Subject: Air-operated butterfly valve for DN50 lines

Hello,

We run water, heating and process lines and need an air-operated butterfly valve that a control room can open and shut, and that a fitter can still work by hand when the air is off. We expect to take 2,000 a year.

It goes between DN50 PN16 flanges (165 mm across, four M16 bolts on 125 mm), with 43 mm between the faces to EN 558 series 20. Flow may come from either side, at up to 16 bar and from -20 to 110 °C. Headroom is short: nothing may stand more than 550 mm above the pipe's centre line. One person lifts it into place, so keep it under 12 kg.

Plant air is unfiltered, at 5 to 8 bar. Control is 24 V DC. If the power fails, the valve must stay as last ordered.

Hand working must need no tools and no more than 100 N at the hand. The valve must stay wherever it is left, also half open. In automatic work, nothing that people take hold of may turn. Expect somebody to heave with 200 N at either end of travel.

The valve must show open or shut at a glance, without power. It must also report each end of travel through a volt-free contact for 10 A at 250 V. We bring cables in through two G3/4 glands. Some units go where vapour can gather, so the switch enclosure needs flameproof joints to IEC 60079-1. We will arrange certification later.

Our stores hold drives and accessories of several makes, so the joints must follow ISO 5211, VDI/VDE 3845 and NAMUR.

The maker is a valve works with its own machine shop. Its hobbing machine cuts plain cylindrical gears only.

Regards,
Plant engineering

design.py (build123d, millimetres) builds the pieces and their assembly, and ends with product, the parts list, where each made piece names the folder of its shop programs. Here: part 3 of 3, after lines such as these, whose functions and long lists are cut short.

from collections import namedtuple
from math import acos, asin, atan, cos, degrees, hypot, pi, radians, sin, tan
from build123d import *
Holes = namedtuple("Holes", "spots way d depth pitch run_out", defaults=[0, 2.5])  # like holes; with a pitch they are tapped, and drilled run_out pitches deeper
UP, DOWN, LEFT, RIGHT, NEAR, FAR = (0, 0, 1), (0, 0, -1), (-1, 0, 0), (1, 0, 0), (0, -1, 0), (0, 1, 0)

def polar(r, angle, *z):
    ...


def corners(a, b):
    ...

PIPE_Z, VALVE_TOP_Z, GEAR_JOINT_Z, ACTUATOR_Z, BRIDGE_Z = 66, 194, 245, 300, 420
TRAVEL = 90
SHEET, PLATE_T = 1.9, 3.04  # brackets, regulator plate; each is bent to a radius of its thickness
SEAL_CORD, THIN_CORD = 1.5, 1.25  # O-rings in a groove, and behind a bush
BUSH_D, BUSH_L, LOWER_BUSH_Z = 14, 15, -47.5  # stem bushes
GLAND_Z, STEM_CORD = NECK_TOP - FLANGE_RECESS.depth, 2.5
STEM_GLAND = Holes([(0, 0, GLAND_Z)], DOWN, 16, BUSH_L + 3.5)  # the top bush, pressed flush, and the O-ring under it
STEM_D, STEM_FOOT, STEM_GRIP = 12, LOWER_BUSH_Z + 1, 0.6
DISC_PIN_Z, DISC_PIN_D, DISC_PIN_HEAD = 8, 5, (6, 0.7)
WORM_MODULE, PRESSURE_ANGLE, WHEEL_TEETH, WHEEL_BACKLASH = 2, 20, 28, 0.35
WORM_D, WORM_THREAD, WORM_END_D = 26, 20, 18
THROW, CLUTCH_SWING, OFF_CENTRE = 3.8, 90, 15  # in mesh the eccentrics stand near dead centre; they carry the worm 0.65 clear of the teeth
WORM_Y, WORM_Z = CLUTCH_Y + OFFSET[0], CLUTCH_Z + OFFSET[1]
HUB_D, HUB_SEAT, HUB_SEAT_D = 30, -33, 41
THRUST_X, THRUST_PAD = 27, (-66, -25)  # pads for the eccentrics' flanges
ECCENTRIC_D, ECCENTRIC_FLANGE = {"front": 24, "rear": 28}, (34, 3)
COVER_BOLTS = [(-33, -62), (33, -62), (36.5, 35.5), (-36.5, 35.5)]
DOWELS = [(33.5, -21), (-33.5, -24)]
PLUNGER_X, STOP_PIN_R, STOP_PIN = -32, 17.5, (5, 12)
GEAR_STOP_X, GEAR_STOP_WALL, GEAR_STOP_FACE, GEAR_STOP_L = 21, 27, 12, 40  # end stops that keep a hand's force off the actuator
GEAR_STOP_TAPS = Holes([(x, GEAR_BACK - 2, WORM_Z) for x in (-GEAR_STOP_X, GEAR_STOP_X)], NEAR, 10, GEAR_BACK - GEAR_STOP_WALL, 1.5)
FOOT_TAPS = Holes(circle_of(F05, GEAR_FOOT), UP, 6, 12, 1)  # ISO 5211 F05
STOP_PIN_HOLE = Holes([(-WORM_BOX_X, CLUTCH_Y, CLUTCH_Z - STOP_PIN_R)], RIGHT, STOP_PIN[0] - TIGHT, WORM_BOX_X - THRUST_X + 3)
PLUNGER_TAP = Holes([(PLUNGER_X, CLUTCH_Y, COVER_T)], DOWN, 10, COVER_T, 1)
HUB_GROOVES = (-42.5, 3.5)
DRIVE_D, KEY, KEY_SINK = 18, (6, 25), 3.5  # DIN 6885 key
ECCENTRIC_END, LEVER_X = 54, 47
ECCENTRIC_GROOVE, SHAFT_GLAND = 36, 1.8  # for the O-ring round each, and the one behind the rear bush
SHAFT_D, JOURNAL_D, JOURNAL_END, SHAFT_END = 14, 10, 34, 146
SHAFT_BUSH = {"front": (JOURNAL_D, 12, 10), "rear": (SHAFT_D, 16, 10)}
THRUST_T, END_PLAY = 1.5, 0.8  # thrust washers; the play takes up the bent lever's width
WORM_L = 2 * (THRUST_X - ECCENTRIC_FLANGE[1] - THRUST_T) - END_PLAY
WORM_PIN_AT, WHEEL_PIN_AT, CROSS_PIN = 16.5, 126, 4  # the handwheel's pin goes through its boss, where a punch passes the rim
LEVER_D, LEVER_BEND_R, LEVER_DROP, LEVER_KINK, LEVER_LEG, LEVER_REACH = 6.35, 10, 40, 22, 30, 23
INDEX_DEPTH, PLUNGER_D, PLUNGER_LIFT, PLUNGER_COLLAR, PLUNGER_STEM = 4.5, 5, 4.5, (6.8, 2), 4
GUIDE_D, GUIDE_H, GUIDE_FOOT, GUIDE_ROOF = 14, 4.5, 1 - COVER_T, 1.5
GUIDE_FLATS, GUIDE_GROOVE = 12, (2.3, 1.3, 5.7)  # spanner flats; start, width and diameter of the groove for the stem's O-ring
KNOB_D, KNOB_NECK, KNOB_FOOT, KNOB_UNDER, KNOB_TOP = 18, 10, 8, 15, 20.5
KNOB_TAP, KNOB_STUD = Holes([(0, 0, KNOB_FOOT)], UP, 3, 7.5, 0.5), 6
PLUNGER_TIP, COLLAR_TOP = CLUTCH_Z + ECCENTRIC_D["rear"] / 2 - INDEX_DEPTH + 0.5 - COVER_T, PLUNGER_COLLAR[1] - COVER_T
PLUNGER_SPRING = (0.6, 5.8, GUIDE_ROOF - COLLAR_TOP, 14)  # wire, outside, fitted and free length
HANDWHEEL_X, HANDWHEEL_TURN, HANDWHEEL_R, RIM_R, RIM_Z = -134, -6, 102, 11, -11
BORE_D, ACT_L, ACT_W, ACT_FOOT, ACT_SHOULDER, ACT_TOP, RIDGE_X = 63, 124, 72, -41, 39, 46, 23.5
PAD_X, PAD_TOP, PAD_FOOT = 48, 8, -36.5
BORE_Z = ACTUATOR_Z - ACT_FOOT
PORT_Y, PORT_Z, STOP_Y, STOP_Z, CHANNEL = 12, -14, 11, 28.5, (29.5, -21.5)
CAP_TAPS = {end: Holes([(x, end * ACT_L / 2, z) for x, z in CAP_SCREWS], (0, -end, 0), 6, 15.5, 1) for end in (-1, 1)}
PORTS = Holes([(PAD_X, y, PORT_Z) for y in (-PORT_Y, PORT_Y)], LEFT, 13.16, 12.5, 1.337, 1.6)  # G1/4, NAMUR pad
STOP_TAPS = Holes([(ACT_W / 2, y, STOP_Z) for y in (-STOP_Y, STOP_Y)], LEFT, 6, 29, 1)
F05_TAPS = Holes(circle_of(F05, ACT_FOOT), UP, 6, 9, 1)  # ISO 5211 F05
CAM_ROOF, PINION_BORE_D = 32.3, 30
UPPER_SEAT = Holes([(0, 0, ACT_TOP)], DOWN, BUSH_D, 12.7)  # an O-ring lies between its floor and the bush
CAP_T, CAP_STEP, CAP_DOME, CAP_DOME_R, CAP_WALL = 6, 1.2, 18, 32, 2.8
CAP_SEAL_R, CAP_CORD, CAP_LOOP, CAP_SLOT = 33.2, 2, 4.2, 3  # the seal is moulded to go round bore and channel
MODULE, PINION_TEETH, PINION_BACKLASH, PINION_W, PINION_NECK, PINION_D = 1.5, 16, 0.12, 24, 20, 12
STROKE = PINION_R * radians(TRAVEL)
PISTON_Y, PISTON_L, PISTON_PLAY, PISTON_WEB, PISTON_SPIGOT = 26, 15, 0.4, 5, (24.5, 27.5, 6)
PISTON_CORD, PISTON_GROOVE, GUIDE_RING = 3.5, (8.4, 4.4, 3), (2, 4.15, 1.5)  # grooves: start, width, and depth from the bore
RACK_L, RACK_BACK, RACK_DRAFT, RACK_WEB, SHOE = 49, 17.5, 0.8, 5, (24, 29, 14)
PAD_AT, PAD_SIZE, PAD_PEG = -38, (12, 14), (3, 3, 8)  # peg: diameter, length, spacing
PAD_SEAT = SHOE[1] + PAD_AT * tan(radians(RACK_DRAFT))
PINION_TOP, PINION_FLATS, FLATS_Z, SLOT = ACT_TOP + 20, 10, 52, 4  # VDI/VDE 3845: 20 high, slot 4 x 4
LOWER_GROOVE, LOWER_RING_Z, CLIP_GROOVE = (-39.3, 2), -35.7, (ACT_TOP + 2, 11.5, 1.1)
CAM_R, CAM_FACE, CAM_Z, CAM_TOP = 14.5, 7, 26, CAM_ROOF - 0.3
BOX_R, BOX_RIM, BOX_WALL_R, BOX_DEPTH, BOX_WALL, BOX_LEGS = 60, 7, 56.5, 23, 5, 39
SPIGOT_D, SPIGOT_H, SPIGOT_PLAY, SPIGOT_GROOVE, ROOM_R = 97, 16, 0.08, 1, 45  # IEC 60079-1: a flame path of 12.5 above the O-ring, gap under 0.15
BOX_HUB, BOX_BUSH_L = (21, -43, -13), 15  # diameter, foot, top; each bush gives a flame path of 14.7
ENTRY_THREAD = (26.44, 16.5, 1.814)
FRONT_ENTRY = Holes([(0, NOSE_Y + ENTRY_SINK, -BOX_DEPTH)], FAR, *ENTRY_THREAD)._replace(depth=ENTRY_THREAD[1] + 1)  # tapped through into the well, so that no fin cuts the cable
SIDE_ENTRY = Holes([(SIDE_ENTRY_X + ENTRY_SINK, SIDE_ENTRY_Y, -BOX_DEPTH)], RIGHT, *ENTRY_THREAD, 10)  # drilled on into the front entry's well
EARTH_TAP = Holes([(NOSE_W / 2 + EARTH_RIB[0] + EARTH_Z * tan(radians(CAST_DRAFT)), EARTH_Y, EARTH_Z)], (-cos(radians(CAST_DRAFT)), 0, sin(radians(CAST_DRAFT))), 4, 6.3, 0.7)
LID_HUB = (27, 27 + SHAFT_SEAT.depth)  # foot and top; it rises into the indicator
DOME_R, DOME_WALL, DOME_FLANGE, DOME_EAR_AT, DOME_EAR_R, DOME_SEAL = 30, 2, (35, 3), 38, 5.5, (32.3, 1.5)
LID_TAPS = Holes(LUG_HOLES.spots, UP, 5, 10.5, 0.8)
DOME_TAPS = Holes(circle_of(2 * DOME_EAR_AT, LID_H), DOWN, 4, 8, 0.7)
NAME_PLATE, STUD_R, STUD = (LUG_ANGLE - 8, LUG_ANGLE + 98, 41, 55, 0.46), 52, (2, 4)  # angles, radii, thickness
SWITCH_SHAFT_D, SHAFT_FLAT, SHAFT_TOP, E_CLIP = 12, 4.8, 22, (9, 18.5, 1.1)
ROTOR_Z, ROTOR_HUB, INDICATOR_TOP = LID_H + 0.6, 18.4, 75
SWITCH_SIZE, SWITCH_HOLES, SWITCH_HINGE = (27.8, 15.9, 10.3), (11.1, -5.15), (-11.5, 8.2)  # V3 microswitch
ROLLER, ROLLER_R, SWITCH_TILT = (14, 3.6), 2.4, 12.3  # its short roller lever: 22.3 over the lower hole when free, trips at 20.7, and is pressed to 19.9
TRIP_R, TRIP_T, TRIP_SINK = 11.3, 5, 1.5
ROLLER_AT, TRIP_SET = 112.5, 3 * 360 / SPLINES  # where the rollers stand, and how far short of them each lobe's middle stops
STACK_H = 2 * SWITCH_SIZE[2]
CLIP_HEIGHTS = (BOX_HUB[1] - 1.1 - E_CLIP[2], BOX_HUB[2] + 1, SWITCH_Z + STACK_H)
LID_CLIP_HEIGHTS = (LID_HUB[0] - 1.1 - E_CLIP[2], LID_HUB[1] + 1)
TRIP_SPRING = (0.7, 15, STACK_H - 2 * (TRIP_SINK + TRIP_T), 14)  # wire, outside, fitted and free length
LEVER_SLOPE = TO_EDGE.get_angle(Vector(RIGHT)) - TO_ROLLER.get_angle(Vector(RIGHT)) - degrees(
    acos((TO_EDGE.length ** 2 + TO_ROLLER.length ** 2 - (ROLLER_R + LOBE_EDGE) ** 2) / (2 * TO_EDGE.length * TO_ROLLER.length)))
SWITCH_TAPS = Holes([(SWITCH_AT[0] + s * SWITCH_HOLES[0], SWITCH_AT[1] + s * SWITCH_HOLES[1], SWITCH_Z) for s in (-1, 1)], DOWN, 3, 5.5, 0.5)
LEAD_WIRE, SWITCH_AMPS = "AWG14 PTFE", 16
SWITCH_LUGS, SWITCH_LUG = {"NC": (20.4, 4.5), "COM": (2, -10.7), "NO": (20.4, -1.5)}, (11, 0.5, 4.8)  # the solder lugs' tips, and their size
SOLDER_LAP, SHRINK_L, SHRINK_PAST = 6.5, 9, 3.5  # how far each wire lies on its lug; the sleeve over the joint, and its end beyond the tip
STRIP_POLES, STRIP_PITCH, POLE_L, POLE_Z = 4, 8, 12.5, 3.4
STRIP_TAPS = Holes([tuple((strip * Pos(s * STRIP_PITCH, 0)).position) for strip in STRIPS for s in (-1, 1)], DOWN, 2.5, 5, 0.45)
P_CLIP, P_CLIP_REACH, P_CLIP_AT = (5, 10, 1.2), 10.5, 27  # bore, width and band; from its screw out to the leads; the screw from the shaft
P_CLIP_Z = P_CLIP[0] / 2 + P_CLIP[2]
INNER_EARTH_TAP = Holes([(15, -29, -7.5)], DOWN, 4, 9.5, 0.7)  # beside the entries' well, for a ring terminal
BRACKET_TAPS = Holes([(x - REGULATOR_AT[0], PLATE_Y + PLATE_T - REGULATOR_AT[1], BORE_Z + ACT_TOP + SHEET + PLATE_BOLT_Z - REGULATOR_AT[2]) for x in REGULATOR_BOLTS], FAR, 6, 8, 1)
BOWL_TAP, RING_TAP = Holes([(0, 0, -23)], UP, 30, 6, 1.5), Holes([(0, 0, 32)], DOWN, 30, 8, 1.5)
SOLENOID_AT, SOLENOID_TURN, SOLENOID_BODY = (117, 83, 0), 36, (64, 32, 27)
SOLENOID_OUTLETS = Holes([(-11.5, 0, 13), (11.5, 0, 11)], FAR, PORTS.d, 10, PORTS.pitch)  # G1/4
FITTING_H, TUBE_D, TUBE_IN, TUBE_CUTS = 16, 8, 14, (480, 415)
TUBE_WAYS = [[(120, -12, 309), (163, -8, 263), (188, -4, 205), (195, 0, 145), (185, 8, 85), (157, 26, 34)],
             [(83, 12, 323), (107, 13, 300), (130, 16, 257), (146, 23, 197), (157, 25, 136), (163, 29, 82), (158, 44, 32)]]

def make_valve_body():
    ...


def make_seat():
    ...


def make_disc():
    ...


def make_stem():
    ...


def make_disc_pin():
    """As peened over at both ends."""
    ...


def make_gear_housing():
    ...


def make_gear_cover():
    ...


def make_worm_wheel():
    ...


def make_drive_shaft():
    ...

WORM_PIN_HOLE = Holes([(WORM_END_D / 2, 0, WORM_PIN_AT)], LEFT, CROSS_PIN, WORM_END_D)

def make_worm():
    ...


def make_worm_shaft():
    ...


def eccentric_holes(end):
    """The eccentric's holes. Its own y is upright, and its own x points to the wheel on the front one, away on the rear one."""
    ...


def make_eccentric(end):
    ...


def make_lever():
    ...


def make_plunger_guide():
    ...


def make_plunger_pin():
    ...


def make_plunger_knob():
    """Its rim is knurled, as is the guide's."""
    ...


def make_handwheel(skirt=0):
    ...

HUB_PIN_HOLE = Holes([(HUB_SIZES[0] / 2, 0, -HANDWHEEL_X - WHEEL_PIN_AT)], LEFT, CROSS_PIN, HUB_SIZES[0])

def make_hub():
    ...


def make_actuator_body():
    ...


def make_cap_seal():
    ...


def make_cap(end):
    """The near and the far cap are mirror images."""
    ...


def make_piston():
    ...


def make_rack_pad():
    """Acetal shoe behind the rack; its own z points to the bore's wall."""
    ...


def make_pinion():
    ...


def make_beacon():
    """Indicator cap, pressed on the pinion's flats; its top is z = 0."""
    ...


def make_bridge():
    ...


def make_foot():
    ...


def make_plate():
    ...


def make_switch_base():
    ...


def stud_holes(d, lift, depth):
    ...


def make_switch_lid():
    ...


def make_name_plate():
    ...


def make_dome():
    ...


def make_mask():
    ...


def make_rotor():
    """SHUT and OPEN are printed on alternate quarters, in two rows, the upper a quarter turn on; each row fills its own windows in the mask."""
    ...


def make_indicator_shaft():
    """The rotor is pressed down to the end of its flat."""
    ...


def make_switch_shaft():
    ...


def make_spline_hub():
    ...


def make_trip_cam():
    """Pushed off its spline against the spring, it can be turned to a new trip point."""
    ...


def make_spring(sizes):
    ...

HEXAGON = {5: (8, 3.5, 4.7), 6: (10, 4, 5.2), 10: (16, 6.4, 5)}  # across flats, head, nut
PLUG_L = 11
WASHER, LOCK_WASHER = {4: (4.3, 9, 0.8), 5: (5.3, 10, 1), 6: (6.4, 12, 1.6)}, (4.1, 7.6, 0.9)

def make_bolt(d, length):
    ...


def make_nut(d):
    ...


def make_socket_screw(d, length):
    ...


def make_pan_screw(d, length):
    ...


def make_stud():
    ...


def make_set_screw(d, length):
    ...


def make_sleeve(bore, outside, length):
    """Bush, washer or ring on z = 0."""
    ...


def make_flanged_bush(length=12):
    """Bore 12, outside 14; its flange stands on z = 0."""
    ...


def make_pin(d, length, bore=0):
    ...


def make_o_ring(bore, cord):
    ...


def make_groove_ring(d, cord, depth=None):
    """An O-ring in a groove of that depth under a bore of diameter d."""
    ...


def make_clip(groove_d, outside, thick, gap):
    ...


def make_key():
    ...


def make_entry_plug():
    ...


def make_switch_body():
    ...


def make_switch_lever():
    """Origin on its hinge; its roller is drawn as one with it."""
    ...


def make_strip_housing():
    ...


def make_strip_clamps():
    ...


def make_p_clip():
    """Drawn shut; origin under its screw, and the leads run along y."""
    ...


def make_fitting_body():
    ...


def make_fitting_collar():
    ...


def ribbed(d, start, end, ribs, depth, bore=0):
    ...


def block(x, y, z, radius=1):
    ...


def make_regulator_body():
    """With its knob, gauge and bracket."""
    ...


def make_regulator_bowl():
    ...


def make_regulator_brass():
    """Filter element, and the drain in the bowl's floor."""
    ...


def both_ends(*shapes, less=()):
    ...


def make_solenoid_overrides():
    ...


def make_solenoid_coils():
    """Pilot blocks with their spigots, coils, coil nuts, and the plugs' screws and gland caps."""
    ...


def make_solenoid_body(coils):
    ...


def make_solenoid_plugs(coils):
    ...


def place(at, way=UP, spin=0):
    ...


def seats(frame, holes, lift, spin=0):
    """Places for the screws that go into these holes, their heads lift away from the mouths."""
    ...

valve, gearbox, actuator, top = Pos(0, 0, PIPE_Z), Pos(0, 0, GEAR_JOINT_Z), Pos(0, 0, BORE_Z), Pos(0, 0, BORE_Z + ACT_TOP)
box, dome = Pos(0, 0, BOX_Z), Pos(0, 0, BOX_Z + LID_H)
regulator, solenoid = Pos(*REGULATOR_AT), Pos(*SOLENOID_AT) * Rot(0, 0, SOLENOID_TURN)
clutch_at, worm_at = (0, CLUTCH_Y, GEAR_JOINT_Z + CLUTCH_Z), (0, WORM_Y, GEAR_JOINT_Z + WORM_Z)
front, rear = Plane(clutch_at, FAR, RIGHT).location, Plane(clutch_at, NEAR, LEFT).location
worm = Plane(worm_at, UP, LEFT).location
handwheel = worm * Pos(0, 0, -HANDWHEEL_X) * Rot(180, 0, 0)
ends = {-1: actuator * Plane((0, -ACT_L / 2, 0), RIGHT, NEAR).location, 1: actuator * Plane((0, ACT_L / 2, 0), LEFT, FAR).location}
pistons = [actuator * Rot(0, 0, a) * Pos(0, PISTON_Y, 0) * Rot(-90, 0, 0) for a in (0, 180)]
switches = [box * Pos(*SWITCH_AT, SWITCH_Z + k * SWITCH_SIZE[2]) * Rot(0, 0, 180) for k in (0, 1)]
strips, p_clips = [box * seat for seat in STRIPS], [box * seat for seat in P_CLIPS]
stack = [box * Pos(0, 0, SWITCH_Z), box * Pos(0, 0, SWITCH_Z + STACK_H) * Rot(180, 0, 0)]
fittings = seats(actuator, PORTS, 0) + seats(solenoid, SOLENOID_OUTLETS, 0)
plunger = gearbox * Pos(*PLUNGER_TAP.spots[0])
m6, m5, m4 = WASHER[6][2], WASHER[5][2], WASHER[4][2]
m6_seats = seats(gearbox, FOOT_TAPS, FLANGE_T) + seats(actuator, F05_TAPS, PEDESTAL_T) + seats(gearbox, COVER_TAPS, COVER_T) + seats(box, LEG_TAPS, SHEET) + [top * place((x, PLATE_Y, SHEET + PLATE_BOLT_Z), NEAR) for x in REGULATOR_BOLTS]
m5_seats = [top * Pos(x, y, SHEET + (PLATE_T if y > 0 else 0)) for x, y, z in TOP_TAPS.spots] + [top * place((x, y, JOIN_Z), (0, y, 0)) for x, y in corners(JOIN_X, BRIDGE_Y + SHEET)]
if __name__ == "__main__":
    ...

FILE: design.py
    bolt = {size: make_bolt(*size) for size in ((6, 20), (6, 25), (6, 12), (6, 40), (5, 12))}
    washer, nut = {d: make_sleeve(*WASHER[d]) for d in WASHER}, {d: make_nut(d) for d in HEXAGON}
    stem_bush, flanged_bush, shaft_ring = make_sleeve(STEM_D, BUSH_D, BUSH_L), make_flanged_bush(), make_groove_ring(BUSH_D, THIN_CORD)
    hub_ring, piston_ring = make_groove_ring(HUB_D, SEAL_CORD), make_groove_ring(BORE_D, PISTON_CORD, PISTON_GROOVE[2])
    guide_ring, lower_ring = [make_clip(d - 2 * GUIDE_RING[2], d - 0.06, 4, 2) for d in (BORE_D, PINION_BORE_D)]
    gear_stop, strip_housing, strip_clamps, p_clip = make_set_screw(GEAR_STOP_TAPS.d, GEAR_STOP_L), make_strip_housing(), make_strip_clamps(), make_p_clip()
    earth_seats = seats(box, EARTH_TAP, 0) + seats(box, INNER_EARTH_TAP, 0)
    plate_stud, dowel, set_screw, e_clip = make_stud(), make_pin(4, 12), make_set_screw(4, 4), make_clip(*E_CLIP, 7.6)
    piston, rack_pad, cap_seal, cap_screw, stop_seal = make_piston(), make_rack_pad(), make_cap_seal(), make_socket_screw(6, 20), make_sleeve(6, 12, 1.3)
    foot, spline_hub, trip_cam, plug = make_foot(), make_spline_hub(), make_trip_cam(), make_entry_plug()
    switch_body, switch_lever, fitting_body, fitting_collar = make_switch_body(), make_switch_lever(), make_fitting_body(), make_fitting_collar()
    lid_screw, m4_screw, switch_screw, strip_screw = make_socket_screw(5, 16), make_pan_screw(4, 10), make_pan_screw(3, 25), make_pan_screw(2.5, 10)
    bracket_screw, coils, box_bush, box_hubs = make_pan_screw(5, 12), make_solenoid_coils(), make_flanged_bush(BOX_BUSH_L), (BOX_HUB[1:], LID_HUB)

    assembly = Compound(children=[
        valve * make_valve_body(),  # Valve body-1
        valve * make_seat(),  # Seat-1
        valve * make_disc(),  # Disc-1
        valve * make_stem(),  # Stem-1
        valve * place((0, 0, DISC_PIN_Z), FAR) * make_disc_pin(),  # Disc pin-1
        *[valve * Pos(0, 0, z) * stem_bush for z in (LOWER_BUSH_Z, -LOWER_BUSH_Z - BUSH_L)],  # Stem bush
        valve * Pos(0, 0, GLAND_Z - BUSH_L) * make_sleeve(STEM_D, STEM_GLAND.d, BUSH_L),  # Gland bush-1
        valve * Pos(0, 0, GLAND_Z - (BUSH_L + STEM_GLAND.depth) / 2) * make_groove_ring(STEM_GLAND.d, STEM_CORD),  # Stem O-ring-1
        gearbox * make_gear_housing(),  # Gear housing-1
        gearbox * make_gear_cover(),  # Gear cover-1
        *[gearbox * Pos(*p, -6.5) * dowel for p in DOWELS],  # Cover dowel
        gearbox * place((2.5 - THRUST_X - STOP_PIN[1], *STOP_PIN_HOLE.spots[0][1:]), RIGHT) * make_pin(*STOP_PIN),  # Clutch stop pin-1
        gearbox * make_worm_wheel(),  # Worm wheel-1
        *[gearbox * Pos(0, 0, z + 2 / 3 * SEAL_CORD) * hub_ring for z in HUB_GROOVES],  # Hub O-ring
        gearbox * make_drive_shaft(),  # Drive shaft-1
        gearbox * Pos(DRIVE_D / 2 - KEY_SINK, 0, WORM_Z) * make_key(),  # Key-1
        worm * make_worm(),  # Worm-1
        worm * make_worm_shaft(),  # Worm shaft-1
        worm * place(WORM_PIN_HOLE.spots[0], LEFT) * make_pin(CROSS_PIN, WORM_END_D, 2.4),  # Worm pin-1
        worm * Pos(0, 0, -WORM_L / 2 - THRUST_T) * make_sleeve(JOURNAL_D + 0.2, 20, THRUST_T),  # Front washer-1
        worm * Pos(0, 0, WORM_L / 2) * make_sleeve(SHAFT_D + 0.2, 26, THRUST_T),  # Rear washer-1
        front * make_eccentric("front"),  # Front eccentric-1
        rear * make_eccentric("rear"),  # Rear eccentric-1
        front * Pos(*eccentric_holes("front")["bush"].spots[0]) * make_sleeve(*SHAFT_BUSH["front"]),  # Front bush-1
        rear * Pos(*eccentric_holes("rear")["bush"].spots[0]) * make_sleeve(*SHAFT_BUSH["rear"]),  # Rear bush-1
        front * Pos(0, 0, ECCENTRIC_GROOVE + 2 / 3 * SEAL_CORD) * make_groove_ring(ECCENTRIC_D["front"], SEAL_CORD),  # Front O-ring-1
        rear * Pos(0, 0, ECCENTRIC_GROOVE + 2 / 3 * SEAL_CORD) * make_groove_ring(ECCENTRIC_D["rear"], SEAL_CORD),  # Rear O-ring-1
        rear * Pos(*eccentric_holes("rear")["bush"].spots[0]) * Pos(0, 0, SHAFT_BUSH["rear"][2] + SHAFT_GLAND / 2) * make_groove_ring(SHAFT_BUSH["rear"][1], THIN_CORD),  # Worm O-ring-1
        Pos(*clutch_at) * make_lever(),  # Clutch lever-1
        *[seats(frame, eccentric_holes(end)["screw"], LEVER_X + LEVER_D / 2 + 4 - ECCENTRIC_END)[0] * set_screw for frame, end in ((front, "front"), (rear, "rear"))],  # Lever set screw
        *[seat * gear_stop for seat in seats(gearbox, GEAR_STOP_TAPS, GEAR_STOP_FACE + GEAR_STOP_L - GEAR_STOP_TAPS.spots[0][1])],  # Gear stop screw
        *[seat * nut[10] for seat in seats(gearbox, GEAR_STOP_TAPS, 0)],  # Gear stop nut
        plunger * make_plunger_guide(),  # Plunger guide-1
        plunger * Pos(0, 0, GUIDE_GROOVE[0] + GUIDE_GROOVE[1] / 2) * make_groove_ring(GUIDE_GROOVE[2], 1, (GUIDE_GROOVE[2] - PLUNGER_STEM) / 2),  # Plunger O-ring-1
        plunger * make_plunger_pin(),  # Plunger pin-1
        plunger * make_plunger_knob(),  # Plunger knob-1
        plunger * Pos(0, 0, COLLAR_TOP) * make_spring(PLUNGER_SPRING),  # Plunger spring-1
        handwheel * Rot(0, 0, HANDWHEEL_TURN) * make_handwheel(),  # Handwheel-1
        handwheel * make_hub(),  # Handwheel hub-1

        handwheel * place(HUB_PIN_HOLE.spots[0], LEFT) * make_pin(CROSS_PIN, HUB_PIN_HOLE.depth, 2.4),  # Hub pin-1
        actuator * make_actuator_body(),  # Actuator body-1
        ends[-1] * make_cap(-1),  # Near cap-1
        ends[1] * make_cap(1),  # Far cap-1
        *[actuator * Pos(0, end * (ACT_L / 2 + 0.4 * CAP_CORD), 0) * Rot(90, 0, 0) * cap_seal for end in ends],  # Cap seal
        *[seat * cap_screw for end in ends for seat in seats(actuator, CAP_TAPS[end], CAP_T)],  # Cap screw
        *[p * piston for p in pistons],  # Piston
        *[p * Pos(0, 0, PISTON_GROOVE[0] + PISTON_GROOVE[1] / 2) * piston_ring for p in pistons],  # Piston O-ring
        *[p * Pos(0, 0, GUIDE_RING[0] + 0.07) * guide_ring for p in pistons],  # Guide ring
        *[p * Pos(PAD_SEAT, 0, PAD_AT) * Rot(0, 90 + RACK_DRAFT, 0) * rack_pad for p in pistons],  # Rack pad
        actuator * make_pinion(),  # Pinion-1
        actuator * Pos(0, 0, LOWER_RING_Z + 0.07) * lower_ring,  # Lower bearing-1
        top * flanged_bush,  # Upper bearing-1
        actuator * Pos(0, 0, LOWER_GROOVE[0] + 2 / 3 * LOWER_GROOVE[1]) * make_groove_ring(PINION_BORE_D, LOWER_GROOVE[1]),  # Lower O-ring-1
        top * Pos(0, 0, 0.8 - UPPER_SEAT.depth) * shaft_ring,  # Shaft O-ring-1
        top * Pos(0, 0, 1) * make_sleeve(PINION_D + 0.05, 18, 1),  # Pinion washer-1
        actuator * Pos(0, 0, CLIP_GROOVE[0] + 0.05) * make_clip(CLIP_GROOVE[1], 15.5, 1, 3),  # Circlip-1
        actuator * Pos(0, 0, PINION_TOP) * make_beacon(),  # Indicator cap-1
        *[seat * bolt[6, 40] for seat in seats(actuator, STOP_TAPS, CAM_FACE + 40 - ACT_W / 2)],  # Stop bolt
        *[seat * stop_seal for seat in seats(actuator, STOP_TAPS, 0)],  # Stop seal
        *[seat * nut[6] for seat in seats(actuator, STOP_TAPS, 1.3)],  # Nut M6
        *[top * Rot(0, 0, a) * foot for a in (180, 0)],  # Bracket foot
        top * make_bridge(),  # Bracket bridge-1
        top * Pos(0, 0, SHEET) * make_plate(),  # Regulator plate-1
        *[seat * washer[6] for seat in m6_seats],  # Washer M6
        *[seat * Pos(0, 0, m6) * bolt[6, 20] for seat in m6_seats[:8]],  # Flange bolt
        *[seat * Pos(0, 0, m6) * bolt[6, 25] for seat in m6_seats[8:12]],  # Cover bolt
        *[seat * Pos(0, 0, m6) * bolt[6, 12] for seat in m6_seats[12:]],  # Short bolt
        *[seat * washer[5] for seat in m5_seats],  # Washer M5
        *[seat * Pos(0, 0, m5) * bracket_screw for seat in m5_seats[:6]],  # Bracket screw
        *[seat * Pos(0, 0, m5) * bolt[5, 12] for seat in m5_seats[6:]],  # Bracket bolt
        *[seat * Pos(0, 0, -2 * SHEET) * Rot(180, 0, 0) * nut[5] for seat in m5_seats[4:]],  # Nut M5
        box * make_switch_base(),  # Switch base-1
        box * Pos(0, 0, SPIGOT_GROOVE + 2 / 3 * SEAL_CORD) * make_groove_ring(SPIGOT_D, SEAL_CORD),  # Lid O-ring-1
        box * make_switch_lid(),  # Switch lid-1
        box * make_name_plate(),  # Name plate-1
        *[seats(box, hole, NAME_PLATE[4])[0] * plate_stud for hole in stud_holes(STUD[0], 0, 0)],  # Plate stud
        *[seat * lid_screw for seat in seats(box, LID_TAPS, BOX_RIM)],  # Lid screw
        *[seats(box, entry, 0)[0] * plug for entry in (FRONT_ENTRY, SIDE_ENTRY)],  # Entry plug
        *[seat * washer[4] for seat in earth_seats],  # Earth washer
        earth_seats[0] * Pos(0, 0, m4) * make_pan_screw(4, 6),  # Earth screw-1
        earth_seats[1] * Pos(0, 0, m4) * make_clip(*LOCK_WASHER, 0.3),  # Earth lock washer-1
        earth_seats[1] * Pos(0, 0, m4 + LOCK_WASHER[2]) * m4_screw,  # Inner earth screw-1
        box * make_switch_shaft(),  # Switch shaft-1
        box * make_indicator_shaft(),  # Indicator shaft-1
        *[box * place((0, 0, z), way) * box_bush for hub in box_hubs for z, way in zip(hub, (DOWN, UP))],  # Box bush
        *[box * Pos(0, 0, sum(hub) / 2) * shaft_ring for hub in box_hubs],  # Box O-ring
        *[box * Pos(0, 0, z + 0.025) * e_clip for z in CLIP_HEIGHTS + LID_CLIP_HEIGHTS],  # E-clip
        *[seat * spline_hub for seat in stack],  # Spline hub
        *[seat * Pos(0, 0, TRIP_SINK) * Rot(0, 0, a) * trip_cam for seat, a in zip(stack, (ROLLER_AT + TRIP_SET - 90, TRIP_SET + TRAVEL - ROLLER_AT - 90))],  # Trip cam
        stack[0] * Pos(0, 0, TRIP_SINK + TRIP_T) * make_spring(TRIP_SPRING),  # Cam spring-1
        *[seat * switch_body for seat in switches],  # Microswitch body
        *[seat * Pos(*SWITCH_HINGE, SWITCH_SIZE[2] / 2) * Rot(0, 0, a) * switch_lever for seat, a in zip(switches, (LEVER_SLOPE, SWITCH_TILT))],  # Microswitch lever
        *[seat * switch_screw for seat in seats(box, SWITCH_TAPS, STACK_H)],  # Switch screw
        *[seat * strip_housing for seat in strips],  # Terminal housing
        *[seat * strip_clamps for seat in strips],  # Terminal clamps
        *[seat * strip_screw for seat in seats(box, STRIP_TAPS, 6.4)],  # Terminal screw
        *[seat * p_clip for seat in p_clips],  # Lead clip
        *[seat * Pos(0, 0, 2 * P_CLIP[2]) * washer[4] for seat in p_clips],  # Clip washer
        *[seat * Pos(0, 0, 2 * P_CLIP[2] + m4) * m4_screw for seat in p_clips],  # Clip screw
        box * Pos(0, 0, ROTOR_Z) * make_rotor(),  # Indicator rotor-1
        dome * make_mask(),  # Indicator mask-1
        dome * make_dome(),  # Dome-1
        dome * Pos(0, 0, -0.4 * DOME_SEAL[1]) * make_o_ring(2 * DOME_SEAL[0] - DOME_SEAL[1], DOME_SEAL[1]),  # Dome O-ring-1
        *[seat * m4_screw for seat in seats(box, DOME_TAPS, DOME_FLANGE[1])],  # Dome screw
        regulator * make_regulator_body(),  # Regulator body-1
        regulator * ribbed(39, 22 + SHEET, 32, 12, 1.2, RING_TAP.d),  # Regulator ring-1
        regulator * make_regulator_bowl(),  # Regulator bowl-1
        regulator * make_regulator_brass(),  # Regulator filter-1
        solenoid * make_solenoid_body(coils),  # Solenoid body-1
        solenoid * coils,  # Solenoid coils-1
        solenoid * both_ends(block((56.5, 58), (0, 32), (0, 27)), less=coils),  # Solenoid plates-1
        solenoid * make_solenoid_plugs(coils),  # Solenoid plugs-1
        solenoid * make_solenoid_overrides(),  # Solenoid overrides-1
        *[seat * fitting_body for seat in fittings],  # Fitting body
        *[seat * fitting_collar for seat in fittings],  # Fitting collar
    ])

    def many(name, last, first=1):
        return [f"{name}-{k}" for k in range(first, last + 1)]

    def made(material, finish, *names):
        return {name: {"folder": name.lower().replace(" ", "_"), "material": material, "finish": finish} for name in names}

    def bought(name, finish, material, **more):
        return {"bought": name, "finish": finish, "material": material, **more}

    def o_ring(bore, cord, rubber="NBR"):
        return bought(f"O-ring {bore:g} x {cord:g}, {rubber} 70", "black rubber", f"rubber {rubber}")  # named as sold, drawn as it lies in its groove

    def thread(d, pitch, length):
        return [{"male": True, "d": d, "pitch": pitch, "from": [0, 0, 0], "to": [0, 0, -length]}]

    def taps(*sets, male=False):
        return [{"male": male, "d": h.d, "pitch": h.pitch, "from": list(p), "to": list(Vector(p) + Vector(h.way) * h.depth)} for h in sets for p in h.spots]

    def put(names, way, travel):
        return {"put": [names] if isinstance(names, str) else names, "from": list(way), "travel": travel}

    def group(name, first, *steps):
        return {"group": name, "steps": [{"put": [first] if isinstance(first, str) else first}, *steps]}

    def ring(names):
        return {"put": [names] if isinstance(names, str) else names, "in_place": "opened"}  # O-rings are stretched over, split rings sprung over

    def sideways(name, first, spots, lift):
        """Four bolts with their washers, which come in from the side."""
        return [{"put": [f"{part}-{number + k}"], "path": [[0, 0, lift], [60 if x > 0 else -60, 0, 0]]}
                for part, number in (("Washer M6", first), name) for k, (x, *_) in enumerate(spots)]

    def point(frame, *at):
        return list((frame * Pos(*at)).position)

    def heading(frame, way):
        return list((frame * Pos(way)).position - frame.position)

    def switch_leads(k, name, *leads):
        """Soldered and sleeved at the bench, then led through the clip. A lead: pole, colour, and its length and way before and behind the clip."""
        switch, strip, clip, level = switches[k - 1], strips[k - 1], p_clips[k - 1], SWITCH_SIZE[2] / 2
        ends, runs, wires = {}, [], []
        holds = {"clip": {"by": f"Lead clip-{k}", "at": point(clip, P_CLIP_REACH, 0, P_CLIP_Z), "along": heading(clip, FAR), "after": f"Lead clip-{k}"}}
        for (lug, (x, y)), (number, colour, *ways) in zip(SWITCH_LUGS.items(), leads):
            pole, sleeve, across = f"pole {number}", f"{lug} sleeve", ((number - 1) % STRIP_POLES - (STRIP_POLES - 1) / 2) * STRIP_PITCH
            before, behind = [[length, *[point(box, *p) for p in way]] for length, *way in ways]
            ends[lug] = {"on": f"Microswitch body-{k}", "by": "solder", "at": point(switch, x - SOLDER_LAP, y, level), "out": heading(switch, RIGHT)}
            holds[sleeve] = {"at": point(switch, x + SHRINK_PAST, y, level), "along": heading(switch, RIGHT)}
            ends[pole] = {"on": f"Terminal clamps-{k}", "by": "ferrule", "at": point(strip, across, POLE_L / 2, POLE_Z), "out": heading(strip, FAR), "after": "Terminal screw-1"}
            runs += [{"via": [lug, SHRINK_L, sleeve], "cover": "shrink"}, [sleeve, *before, "clip", *behind, pole]]
            wires.append([f"{name} {lug}".upper(), f"{lug}.1", f"{pole}.1", f"{LEAD_WIRE} {colour}", SWITCH_AMPS])
        return {"name": f"{name} switch leads", "after": f"Microswitch body-{k}", "ends": ends, "holds": holds, "runs": runs, "wires": wires}

    def air_tube(k, name):
        """Cut square, and pushed home in a fitting of the actuator and one of the solenoid valve."""
        ends = {end: {"on": f"Fitting body-{n}", "by": "fitting", "at": point(fittings[n - 1], 0, 0, FITTING_H), "out": heading(fittings[n - 1], UP)}
                for end, n in (("actuator", k), ("solenoid", k + 2))}
        return {"name": name, "ends": ends, "runs": [["actuator", TUBE_CUTS[k - 1] - 2 * TUBE_IN, *map(list, TUBE_WAYS[k - 1]), "solenoid"]],
                "cables": [{"kind": "PU hose 8x5.5 blue", "d": TUBE_D, "from": "actuator", "to": "solenoid"}]}

    steel, black, red = "stainless steel", "black paint", "#e0323c paint"
    switch_name = "V3 limit microswitch, changeover, short roller lever, solder lugs, 16 A 250 V"
    strip_name, fitting_name = "4-way screw terminal strip, 2.5 mm2, 450 V, 24 A", "push-in fitting G1/4 with O-ring, tube 8, 10 bar"
    regulator_name, solenoid_name = "filter regulator G1/4 with gauge and bracket, 0.5 to 8.5 bar", "solenoid valve 5/2, G1/4, two coils 24 V 3 W, 8 bar"
    spring_pin, composite = "spring pin ISO 8752 4 x {}", ("tin-plated steel", "mild steel strip with sintered bronze and PTFE lining")
    outlet = polar(1, SOLENOID_TURN - 90, 0)
    regulator_parts = [f"Regulator {part}-1" for part in ("body", "ring", "bowl", "filter")]
    solenoid_parts = [f"Solenoid {part}-1" for part in ("body", "coils", "plates", "plugs", "overrides")]
    piston_parts = [[f"{part}-{k}" for part in ("Piston", "Piston O-ring", "Guide ring", "Rack pad")] for k in (1, 2)]
    lever_way = (0, *polar(-1, LEVER_DROP))

    product = {
        "name": "Pneumatic wafer butterfly valve DN50 with declutchable handwheel gearbox and limit switch box",
        "yearly": 2000,
        "pieces": {
            **made("stainless steel 304", "#a09c94 stainless steel", "Valve body", "Disc"),  # its cast grade CF8
            **made("rubber EPDM", "black rubber", "Seat"),
            **made("stainless steel 420", steel, "Stem"),
            "Disc pin": {"folder": "disc_pin", "material": "stainless steel 304", "finish": steel, "set": True},  # cold-drawn bar, proof stress 400 MPa or more
            **made("stainless steel 304", steel, "Clutch lever", "Cam spring", "Plunger spring"),
            **made("stainless steel 303", steel, "Switch shaft", "Indicator shaft"),
            **{name: {**made("stainless steel 303", steel, name)[name], "threads": threads} for name, threads in (
                ("Plunger guide", taps(Holes([(0, 0, GUIDE_FOOT)], UP, PLUNGER_TAP.d, -GUIDE_FOOT - 2, PLUNGER_TAP.pitch), male=True)),
                ("Plunger pin", taps(Holes([(0, 0, KNOB_FOOT + KNOB_STUD)], DOWN, KNOB_TAP.d, KNOB_STUD - 1.1, KNOB_TAP.pitch), male=True)), ("Plunger knob", taps(KNOB_TAP)))},
            **made("aluminium A356", black, "Gear housing", "Switch base", "Switch lid"),
            "Gear cover": {"folder": "gear_cover", "material": "aluminium A356", "finish": black, "threads": taps(PLUNGER_TAP)},
            **made("steel C45", "zinc steel", "Drive shaft", "Worm shaft"),
            **made("alloy steel 42CrMo4", "steel", "Worm"),
            **made("alloy steel 42CrMo4", "blackened steel", "Worm wheel"),
            **made("alloy steel 42CrMo4", "nickel", "Pinion"),
            **made("steel C45", "blackened steel", "Front eccentric", "Rear eccentric"),
            **made("mild steel S235", black, "Handwheel hub", "Regulator plate"),
            **made("steel DC01", black, "Handwheel", "Bracket foot", "Bracket bridge"),
            "Actuator body": {"folder": "actuator_body", "material": "aluminium 6063-T6", "finish": "#8c8c8c anodised aluminium", "threads": taps(STOP_TAPS)},
            **made("aluminium A380", red, "Near cap", "Far cap"),
            **made("aluminium A380", "aluminium", "Piston"),
            **made("aluminium 5052-H32", "aluminium", "Name plate"),
            **made("rubber NBR", "black rubber", "Cap seal"),
            **made("acetal (POM)", "white plastic", "Rack pad", "Spline hub"),
            **made("ABS", "black plastic", "Indicator cap", "Indicator mask"),
            **made("ABS", "#d8202c plastic", "Indicator rotor"),
            **made("PC", "#d8202c plastic", "Trip cam"),
            **made("PC", "clear", "Dome"),
            # Screws in tapped metal go in with thread lock, but for the stop, earth, lid and dome screws
            **{name: {"bought": size, "finish": steel} for name, size in {
                "Flange bolt": "ISO4017 M6x20", "Cover bolt": "ISO4017 M6x25", "Short bolt": "ISO4017 M6x12", "Stop bolt": "ISO4017 M6x40", "Bracket screw": "ISO7045 M5x12",
                "Bracket bolt": "ISO4017 M5x12",  # only a spanner gets in before the regulator plate
                "Cap screw": "ISO4762 M6x20", "Lid screw": "ISO4762 M5x16", "Lever set screw": "ISO4026 M4x4",
                "Dome screw": "ISO7045 M4x10", "Earth screw": "ISO7045 M4x6", "Switch screw": "ISO7045 M3x25", "Terminal screw": "ISO7045 M2.5x10",
                "Inner earth screw": "ISO7045 M4x10", "Clip screw": "ISO7045 M4x10", "Clip washer": "ISO7089 M4",
                "Washer M6": "ISO7089 M6", "Washer M5": "ISO7089 M5", "Earth washer": "ISO7089 M4", "Nut M6": "ISO4032 M6", "Nut M5": "ISO4032 M5",
                "Gear stop screw": "ISO4026 M10x40", "Gear stop nut": "ISO4035 M10", "Cover dowel": "ISO2338 4x12", "Clutch stop pin": "ISO2338 5x12", "E-clip": "DIN6799 9"}.items()},
            "Worm pin": bought(spring_pin.format(WORM_END_D), steel, "stainless spring steel 301"),
            "Hub pin": bought(spring_pin.format(HUB_PIN_HOLE.depth), steel, "stainless spring steel 301"),
            "Circlip": bought("shaft circlip DIN 471 12 x 1, groove 11.5 x 1.1", "blackened steel", "spring steel", flexible=True),
            "Key": bought("feather key DIN 6885 A 6 x 6 x 25", "steel", "steel C45"),
            "Stem bush": bought("wrapped composite bush 12 x 14 x 15", *composite),
            "Gland bush": bought("plain bush 12 x 16 x 15, solid bronze", "bronze", "phosphor bronze"),  # no oil, which would swell the O-ring under it
            "Front bush": bought("wrapped composite bush 10 x 12 x 10", *composite),
            "Rear bush": bought("wrapped composite bush 14 x 16 x 10", *composite),
            "Front washer": bought("thrust washer 10 x 20 x 1.5, bronze", "bronze", "phosphor bronze"),
            "Rear washer": bought("thrust washer 14 x 26 x 1.5, bronze", "bronze", "phosphor bronze"),
            "Plate stud": bought("round-head grooved pin ISO 8746 2 x 4, stainless", steel, "stainless steel 304"),
            "Lower bearing": bought("guide ring 30 x 27 x 4, split, acetal", "white plastic", "acetal (POM)", flexible=True),
            "Upper bearing": bought("flanged wrapped composite bush 12 x 14 x 12, flange 20", *composite),
            "Box bush": bought("flanged plain bush 12 x 14 x 15, flange 20, solid bronze", "bronze", "phosphor bronze"),  # each pair is a flame path
            "Pinion washer": bought("shim ring 12 x 18 x 1, steel, DIN 988", "steel", "steel strip, cold rolled"),
            "Guide ring": bought("piston guide ring 63 x 60 x 4, split, acetal", "white plastic", "acetal (POM)", flexible=True),
            "Stop seal": bought("thread seal washer M6, 12 x 1.3, nitrile lips that fill the thread", "zinc steel", "mild steel S235"),
            **dict.fromkeys(("Shaft O-ring", "Box O-ring"), o_ring(12, THIN_CORD)),
            "Stem O-ring": o_ring(12, STEM_CORD, "EPDM"), "Hub O-ring": o_ring(27, SEAL_CORD), "Front O-ring": o_ring(21, SEAL_CORD), "Rear O-ring": o_ring(25, SEAL_CORD),
            "Worm O-ring": o_ring(14, THIN_CORD), "Plunger O-ring": o_ring(4, 1), "Piston O-ring": o_ring(56, PISTON_CORD), "Lower O-ring": o_ring(26, LOWER_GROOVE[1]),
            "Lid O-ring": o_ring(93, SEAL_CORD), "Dome O-ring": o_ring(63, DOME_SEAL[1]),
            "Entry plug": bought("threaded blanking plug G3/4", "#e83030 plastic", "HDPE", threads=thread(ENTRY_THREAD[0], ENTRY_THREAD[2], PLUG_L)),  # for shipping; the installer fits flameproof glands
            "Microswitch body": bought(switch_name, "black plastic", "PBT-GF30"),
            "Microswitch lever": bought(switch_name, steel, "stainless steel 304"),
            "Terminal housing": bought(strip_name, "white plastic", "PA6"),
            "Terminal clamps": bought(strip_name, "brass", "brass C360"),
            "Lead clip": bought("nylon P-clip 5 mm, 10 wide, M4, black", "black plastic", "PA6", flexible=True),
            "Earth lock washer": bought("spring lock washer M4, DIN 127 B, 4.1 x 7.6 x 0.9", steel, "stainless spring steel 301"),
            "Fitting body": bought(fitting_name, "nickel", "brass C360", threads=thread(PORTS.d, PORTS.pitch, 7)),
            "Fitting collar": bought(fitting_name, "black plastic", "acetal (POM)"),
            "Regulator body": bought(regulator_name, black, "aluminium A380", grams=190, threads=taps(BOWL_TAP, BRACKET_TAPS) + taps(RING_TAP, male=True)),
            "Regulator ring": bought(regulator_name, "#e02028 plastic", "acetal (POM)", threads=taps(RING_TAP)),
            "Regulator bowl": bought(regulator_name, "clear", "PC", threads=taps(BOWL_TAP, male=True)),
            "Regulator filter": bought(regulator_name, "brass", "brass C360", grams=25),
            "Solenoid body": bought(solenoid_name, "#e8e6dc paint", "aluminium A380", threads=taps(SOLENOID_OUTLETS)),
            **{copy[:-2]: bought(solenoid_name, *look) for copy, look in zip(solenoid_parts[1:], [
                ("black plastic", "PA6-GF30"), (steel, "stainless steel 430"), ("clear", "PC"), ("#e04050 plastic", "acetal (POM)")])},
        },
        "bodies": {
            "frame": ["Valve body-1"],
            "spindle": ["Stem-1", "Disc-1", "Disc pin-1", "Drive shaft-1", "Key-1", "Worm wheel-1", *many("Hub O-ring", 2), "Pinion-1", "Lower O-ring-1", "Lower bearing-1", "Circlip-1",
                        "Indicator cap-1", "Switch shaft-1", "Indicator shaft-1", *many("E-clip", 5), *many("Spline hub", 2), *many("Trip cam", 2), "Cam spring-1", "Indicator rotor-1"],
            "far piston": piston_parts[0], "near piston": piston_parts[1],
            "clutch": ["Front eccentric-1", "Rear eccentric-1", "Front bush-1", "Rear bush-1", "Front O-ring-1", "Rear O-ring-1", "Worm O-ring-1", "Clutch lever-1", *many("Lever set screw", 2)],
            "handwheel": ["Worm shaft-1", "Worm-1", "Worm pin-1", "Front washer-1", "Rear washer-1", "Handwheel-1", "Handwheel hub-1", "Hub pin-1"],
            "plunger": ["Plunger pin-1", "Plunger knob-1"], "shut lever": ["Microswitch lever-1"], "open lever": ["Microswitch lever-2"],
        },
        "joins": [
            ["Disc pin-1", "Disc-1", "stake"], ["Disc pin-1", "Stem-1", "press"], ["Worm pin-1", "Worm-1", "press"], ["Hub pin-1", "Handwheel hub-1", "press"],
            ["Handwheel-1", "Handwheel hub-1", "weld"],  # MIG fillet round the pilot
            # The gear cover lies on liquid sealant, and the gearbox and the actuator are packed with grease
            *[[bush, "Valve body-1", "press"] for bush in [*many("Stem bush", 2), "Gland bush-1"]],
            *[[pin, "Gear housing-1", "press"] for pin in many("Cover dowel", 2) + ["Clutch stop pin-1"]],
            ["Front bush-1", "Front eccentric-1", "press"], ["Rear bush-1", "Rear eccentric-1", "press"],
            ["Upper bearing-1", "Actuator body-1", "press"],
            *[[bush, f"Switch {half}-1", "press"] for bush, half in zip(many("Box bush", 4), ("base", "base", "lid", "lid"))],
            ["Indicator cap-1", "Pinion-1", "press"], ["Indicator rotor-1", "Indicator shaft-1", "press"], *[[hub, "Switch shaft-1", "press"] for hub in many("Spline hub", 2)],
            *[[stud, "Switch lid-1", "press"] for stud in many("Plate stud", 2)],
        ],
        "joints": [
            {"name": "valve", "type": "hinge", "on": "frame", "moves": "spindle", "at": [0, 0, PIPE_Z], "axis": UP, "range": [0, TRAVEL]},
            {"name": "far piston", "type": "slide", "on": "frame", "moves": "far piston", "at": [0, PISTON_Y, BORE_Z], "axis": FAR, "range": [0, STROKE]},
            {"name": "near piston", "type": "slide", "on": "frame", "moves": "near piston", "at": [0, -PISTON_Y, BORE_Z], "axis": NEAR, "range": [0, STROKE]},
            {"name": "plunger", "type": "slide", "on": "frame", "moves": "plunger", "at": list(plunger.position), "axis": UP, "range": [0, PLUNGER_LIFT]},
            {"name": "clutch", "type": "hinge", "on": "frame", "moves": "clutch", "at": clutch_at, "axis": LEFT, "range": [0, CLUTCH_SWING], "after": {"plunger": PLUNGER_LIFT},
             "holds_by": ["Plunger pin-1", "Rear eccentric-1"]},
            {"name": "handwheel", "type": "hinge", "on": "clutch", "moves": "handwheel", "at": worm_at, "axis": LEFT, "range": [0, TRAVEL * WHEEL_TEETH]},  # out of mesh it spins freely
            *[{"name": name, "type": "hinge", "on": "frame", "moves": name, "at": list((seat * Pos(*SWITCH_HINGE, SWITCH_SIZE[2] / 2)).position), "axis": UP,
               "range": [-drawn, SWITCH_TILT - drawn]} for name, seat, drawn in zip(("shut lever", "open lever"), switches, (LEVER_SLOPE, SWITCH_TILT))],
        ],
        # All four stop screws, and the two trip cams, can be set; they stand here as set for 0 and 90 degrees
        "stops": [*[{"joint": "valve", "at": at, "between": ["Worm wheel-1", f"Gear stop screw-{k}"]} for k, at in enumerate((0, TRAVEL), 1)],
                  {"joint": "plunger", "at": 0, "between": ["Plunger pin-1", "Gear housing-1"]}, {"joint": "plunger", "at": PLUNGER_LIFT, "between": ["Plunger pin-1", "Plunger guide-1"]},
                  {"joint": "valve", "at": 0, "between": ["Pinion-1", "Stop bolt-2"]}, {"joint": "valve", "at": TRAVEL, "between": ["Pinion-1", "Stop bolt-1"]},
                  *[{"joint": "clutch", "at": at, "between": ["Rear eccentric-1", "Clutch stop pin-1"]} for at in (0, CLUTCH_SWING)]],
        # The worm drives only while the clutch is at 0; out of mesh, air drives the pistons and they turn the valve
        "couples": [{"follows": "valve", "drive": "handwheel", "ratio": 1 / WHEEL_TEETH, "between": ["Worm wheel-1", "Worm-1"]},
                    *[{"follows": name, "drive": "valve", "ratio": STROKE / TRAVEL, "between": [parts[0], "Pinion-1"]} for name, parts in zip(("far piston", "near piston"), piston_parts)]],
        "followers": [{"joint": name, "between": [f"Microswitch lever-{k}", f"Trip cam-{k}"], "toward": 1} for k, name in enumerate(("shut lever", "open lever"), 1)],
        "springs": [{"copy": "Cam spring-1", **{end: ["spindle", list((seat * Pos(0, 0, TRIP_SINK + TRIP_T)).position)] for end, seat in zip(("from", "to"), stack)}},
                    {"copy": "Plunger spring-1", **{end: [body, list((plunger * Pos(0, 0, z)).position)] for end, body, z in (("from", "plunger", COLLAR_TOP), ("to", "frame", GUIDE_ROOF))}}],
        # Poles 1 to 8 count from the left; 4 and 5 are spare. The field cable with its gland and earth core, the coils' cables and the air supply are the installer's
        "harnesses": [
            switch_leads(1, "Shut",
                         (1, "yellow", [15], [36]),
                         (2, "white", [44, (-20, 37, -5), (-32, 27, -7)], [36]),
                         (3, "brown", [21], [37])),
            switch_leads(2, "Open",
                         (6, "red", [78, (-34, 23, 12), (-26, 24, 19), (5, 31, 19)], [33]),
                         (7, "black", [62, (-16, 38, 12), (-8, 37, 19), (8, 35, 19)], [37]),
                         (8, "blue", [78, (-33, 27, 12), (-26, 27, 19), (5, 33, 19)], [42])),
            air_tube(2, "Closing tube"), air_tube(1, "Opening tube"),
        ],
        "order": [
            {"put": ["Valve body-1"]},
            {"put": ["Stem bush-1"], "path": [[0, 0, 25], [0, -35, 0]]},  # from the waterway
            put("Stem bush-2", UP, 100), put("Stem O-ring-1", UP, 25), put("Gland bush-1", UP, 20),
            put("Seat-1", NEAR, 50), put("Disc-1", NEAR, 40), put("Stem-1", UP, 190), put("Disc pin-1", NEAR, 40),  # the seat is folded in, and the disc goes in edge first
            group("gearbox", "Gear housing-1", put("Clutch stop pin-1", LEFT, 25), put(many("Cover dowel", 2), UP, 10),
                  group("rear eccentric", "Rear eccentric-1", put("Worm O-ring-1", RIGHT, 20), put("Rear bush-1", RIGHT, 20), ring("Rear O-ring-1")), {"put": ["@rear eccentric"], "path": [[35, 0, 0], [0, 0, 40]]},
                  group("front eccentric", "Front eccentric-1", put("Front bush-1", LEFT, 20), ring("Front O-ring-1")), {"put": ["@front eccentric"], "path": [[-35, 0, 0], [0, 0, 40]]},
                  group("wheel", "Worm wheel-1", ring(many("Hub O-ring", 2))), put("@wheel", UP, 55),
                  {"put": ["Worm-1"], "path": [[0, -2.25 * WORM_MODULE, 0], [0, 0, 40]]}, put(["Front washer-1", "Rear washer-1"], UP, 40), put("Worm shaft-1", LEFT, 100), put("Worm pin-1", UP, 35),
                  put("Clutch lever-1", lever_way, 45), put("Lever set screw-1", RIGHT, 10), put("Lever set screw-2", LEFT, 10),
                  group("drive", "Drive shaft-1", put("Key-1", RIGHT, 10)), put("@drive", UP, 70), put("Gear cover-1", UP, 75),
                  *sideways(("Cover bolt", 1), 9, COVER_BOLTS, 25.5), put(many("Gear stop screw", 2), FAR, 35), put(many("Gear stop nut", 2), FAR, 12),
                  group("pull pin", "Plunger guide-1", ring("Plunger O-ring-1"), put("Plunger spring-1", DOWN, 15), put("Plunger pin-1", DOWN, 26), put("Plunger knob-1", UP, 8)), put("@pull pin", UP, 25),
                  group("handwheel", "Handwheel hub-1", put("Handwheel-1", LEFT, 40)), put("@handwheel", LEFT, 40), put("Hub pin-1", UP, HANDWHEEL_R + HUB_PIN_HOLE.depth)),
            put("@gearbox", UP, 20), *sideways(("Flange bolt", 1), 1, FOOT_TAPS.spots, -21),
            group("actuator", "Actuator body-1",
                  *[step for parts, side, way in zip(piston_parts, (RIGHT, LEFT), (FAR, NEAR)) for step in (
                      group(parts[0], parts[0], ring(parts[1]), ring(parts[2]), put(parts[3], side, 10)), put("@" + parts[0], way, 95))],
                  group("pinion", "Pinion-1", ring(["Lower O-ring-1", "Lower bearing-1"])),
                  # The pistons stand back while the cam passes; turning the pinion then draws both racks in
                  {**put("@pinion", DOWN, 115), "aside": {part: [0, side * RACK_L, 0] for parts, side in zip(piston_parts, (1, -1)) for part in parts}},
                  *[put(name, UP, 35) for name in ("Shaft O-ring-1", "Upper bearing-1", "Pinion washer-1")], ring("Circlip-1"), put("Indicator cap-1", UP, 25),
                  *[step for k, cap, way in ((0, "Near cap-1", NEAR), (1, "Far cap-1", FAR)) for step in (
                      put(f"Cap seal-{k + 1}", way, 10), put(cap, way, 15), put(many("Cap screw", 4 * k + 4, 4 * k + 1), way, 25))],
                  put(many("Stop seal", 2), RIGHT, 20), put(many("Nut M6", 2), RIGHT, 20), put(many("Stop bolt", 2), RIGHT, 45)),
            put("@actuator", UP, 20), *sideways(("Flange bolt", 5), 5, F05_TAPS.spots, -21),
            put(many("Bracket foot", 2), UP, 10),             # The switch box will hide the regulator's bolts
            group("air unit", "Regulator plate-1", put(regulator_parts, FAR, 20), put(many("Washer M6", 18, 17), NEAR, 5), put(many("Short bolt", 6, 5), NEAR, 14)),
            put("@air unit", UP, 10), put(many("Washer M5", 4), UP, 10), put(many("Bracket screw", 4), UP, 15),

            group("switch box", "Switch base-1", put("Box bush-1", DOWN, 15), put("Box O-ring-1", UP, 30), put("Box bush-2", UP, 30),
                  put("Switch shaft-1", UP, 80), put(many("E-clip", 2), FAR, 14),
                  *[put(name, UP, 90) for name in ("Spline hub-1", "Trip cam-1", "Cam spring-1", "Trip cam-2", "Spline hub-2")], put("E-clip-3", FAR, 20),
                  *[step for k in (1, 2) for step in (group(f"wired switch {k}", [f"Microswitch body-{k}", f"Microswitch lever-{k}"]), put(f"@wired switch {k}", UP, 35))],
                  put(many("Switch screw", 2), UP, 30), *[put(name, UP, 35) for name in ("Earth washer-2", "Earth lock washer-1", "Inner earth screw-1")],
                  *[put(many(name, 2), UP, 35) for name in ("Lead clip", "Clip washer", "Clip screw")],
                  *[put([f"Terminal housing-{k}", f"Terminal clamps-{k}"], UP, 25) for k in (1, 2)], put(many("Terminal screw", 4), UP, 20),
                  group("lid", "Switch lid-1", put("Box bush-3", DOWN, 45), put("Box O-ring-2", UP, 20), put("Box bush-4", UP, 20), put("Indicator shaft-1", UP, 45),
                        {"put": ["E-clip-4"], "path": [[0, 20, 0], [0, 0, -30]]}, put("E-clip-5", FAR, 20), put("Name plate-1", UP, 15),
                        *[put(f"Plate stud-{k}", -Vector(hole.way), 8) for k, hole in enumerate(stud_holes(STUD[0], 0, 0), 1)],
                        *[put(name, UP, 30) for name in ("Indicator rotor-1", "Dome O-ring-1", "Indicator mask-1", "Dome-1")], put(many("Dome screw", 4), UP, 15)),
                  ring("Lid O-ring-1"), put("@lid", UP, 35), put(many("Lid screw", 4), DOWN, 25),  # the lid comes off again with its indicator, for wiring
                  put("Entry plug-1", NEAR, 15), put("Entry plug-2", LEFT, 25), *[put(name, -Vector(EARTH_TAP.way), 10) for name in ("Earth washer-1", "Earth screw-1")],
                  put("Bracket bridge-1", DOWN, 15), put(many("Washer M6", 16, 13), DOWN, 10), put(many("Short bolt", 4), DOWN, 15)),
            put("@switch box", UP, 25),
            put(many("Washer M5", 6, 5), NEAR, 14), put(many("Bracket screw", 6, 5), NEAR, 14), put(many("Washer M5", 8, 7), FAR, 14), put(many("Bracket bolt", 2), FAR, 14),
            *[{"put": [f"Nut M5-{k}"], "path": [[0, -8 * y, 0], [20 * x, 0, 0]]} for k, (x, y) in enumerate(corners(1, 1), 1)],
            put(solenoid_parts, UP, 10),
            *[put([f"Fitting body-{k}", f"Fitting collar-{k}"], way, 12) for k, way in enumerate((RIGHT, RIGHT, outlet, outlet), 1)],
        ],
        "show": [{"move": {"handwheel": TRAVEL * WHEEL_TEETH}, "seconds": 3, "steady": True}, {"move": {"handwheel": 0}, "seconds": 2, "steady": True},
                 {"move": {"plunger": PLUNGER_LIFT}, "seconds": 0.4}, {"move": {"clutch": CLUTCH_SWING}, "seconds": 0.8}, {"move": {"plunger": 0}, "seconds": 0.3}],
        "stands": False, "mounted": ["Valve body-1"],  # the solenoid valve lies loose until the installer fixes it and pipes it to the regulator
        "spec": {
            "mates": [["Valve body-1", "wafer valve 50"], ["Valve body-1", "F05 valve top"], ["Actuator body-1", "F05 actuator"], ["Actuator body-1", "NAMUR pad"],
                      *[["Switch base-1", "G3/4 port", list(Vector(h.spots[0]) + box.position), list(-Vector(h.way))] for h in (FRONT_ENTRY, SIDE_ENTRY)]],
            "work": [{"drive": "handwheel", "by": "hand", "out": "valve", "travel": TRAVEL, "newtons": 24200},
                     {"drive": "far piston", "by": "fluid", "out": "valve", "travel": TRAVEL, "newtons": 24200, "rated": 3740}],  # both pistons at 6 bar
            "loads": [{"joint": "handwheel", "newtons": 200}, {"in": "Valve body-1", "bar": 16}, {"in": "Actuator body-1", "bar": 8}, {"joint": "valve", "newton_metres": 24.2}],
            "flows": [{"of": "water", "bar": 16, "in": [15, -18, PIPE_Z], "out": [15, 18, PIPE_Z], "open": {"handwheel": TRAVEL * WHEEL_TEETH}, "shut": {"handwheel": 0}, "bore": 15},  # the way on each side of the open disc
                      *[{"of": "air", "bar": 6, "in": [PAD_X - 10, y, BORE_Z + PORT_Z], "out": [0, room, BORE_Z - 15], "open": {"handwheel": 0}, "bore": 2.5}
                        for y, room in ((-PORT_Y, -22), (PORT_Y, -ACT_L / 2), (PORT_Y, ACT_L / 2))]],  # from the ports to the middle room and the end rooms
            "volts": 24,  # the coils
        },
    }
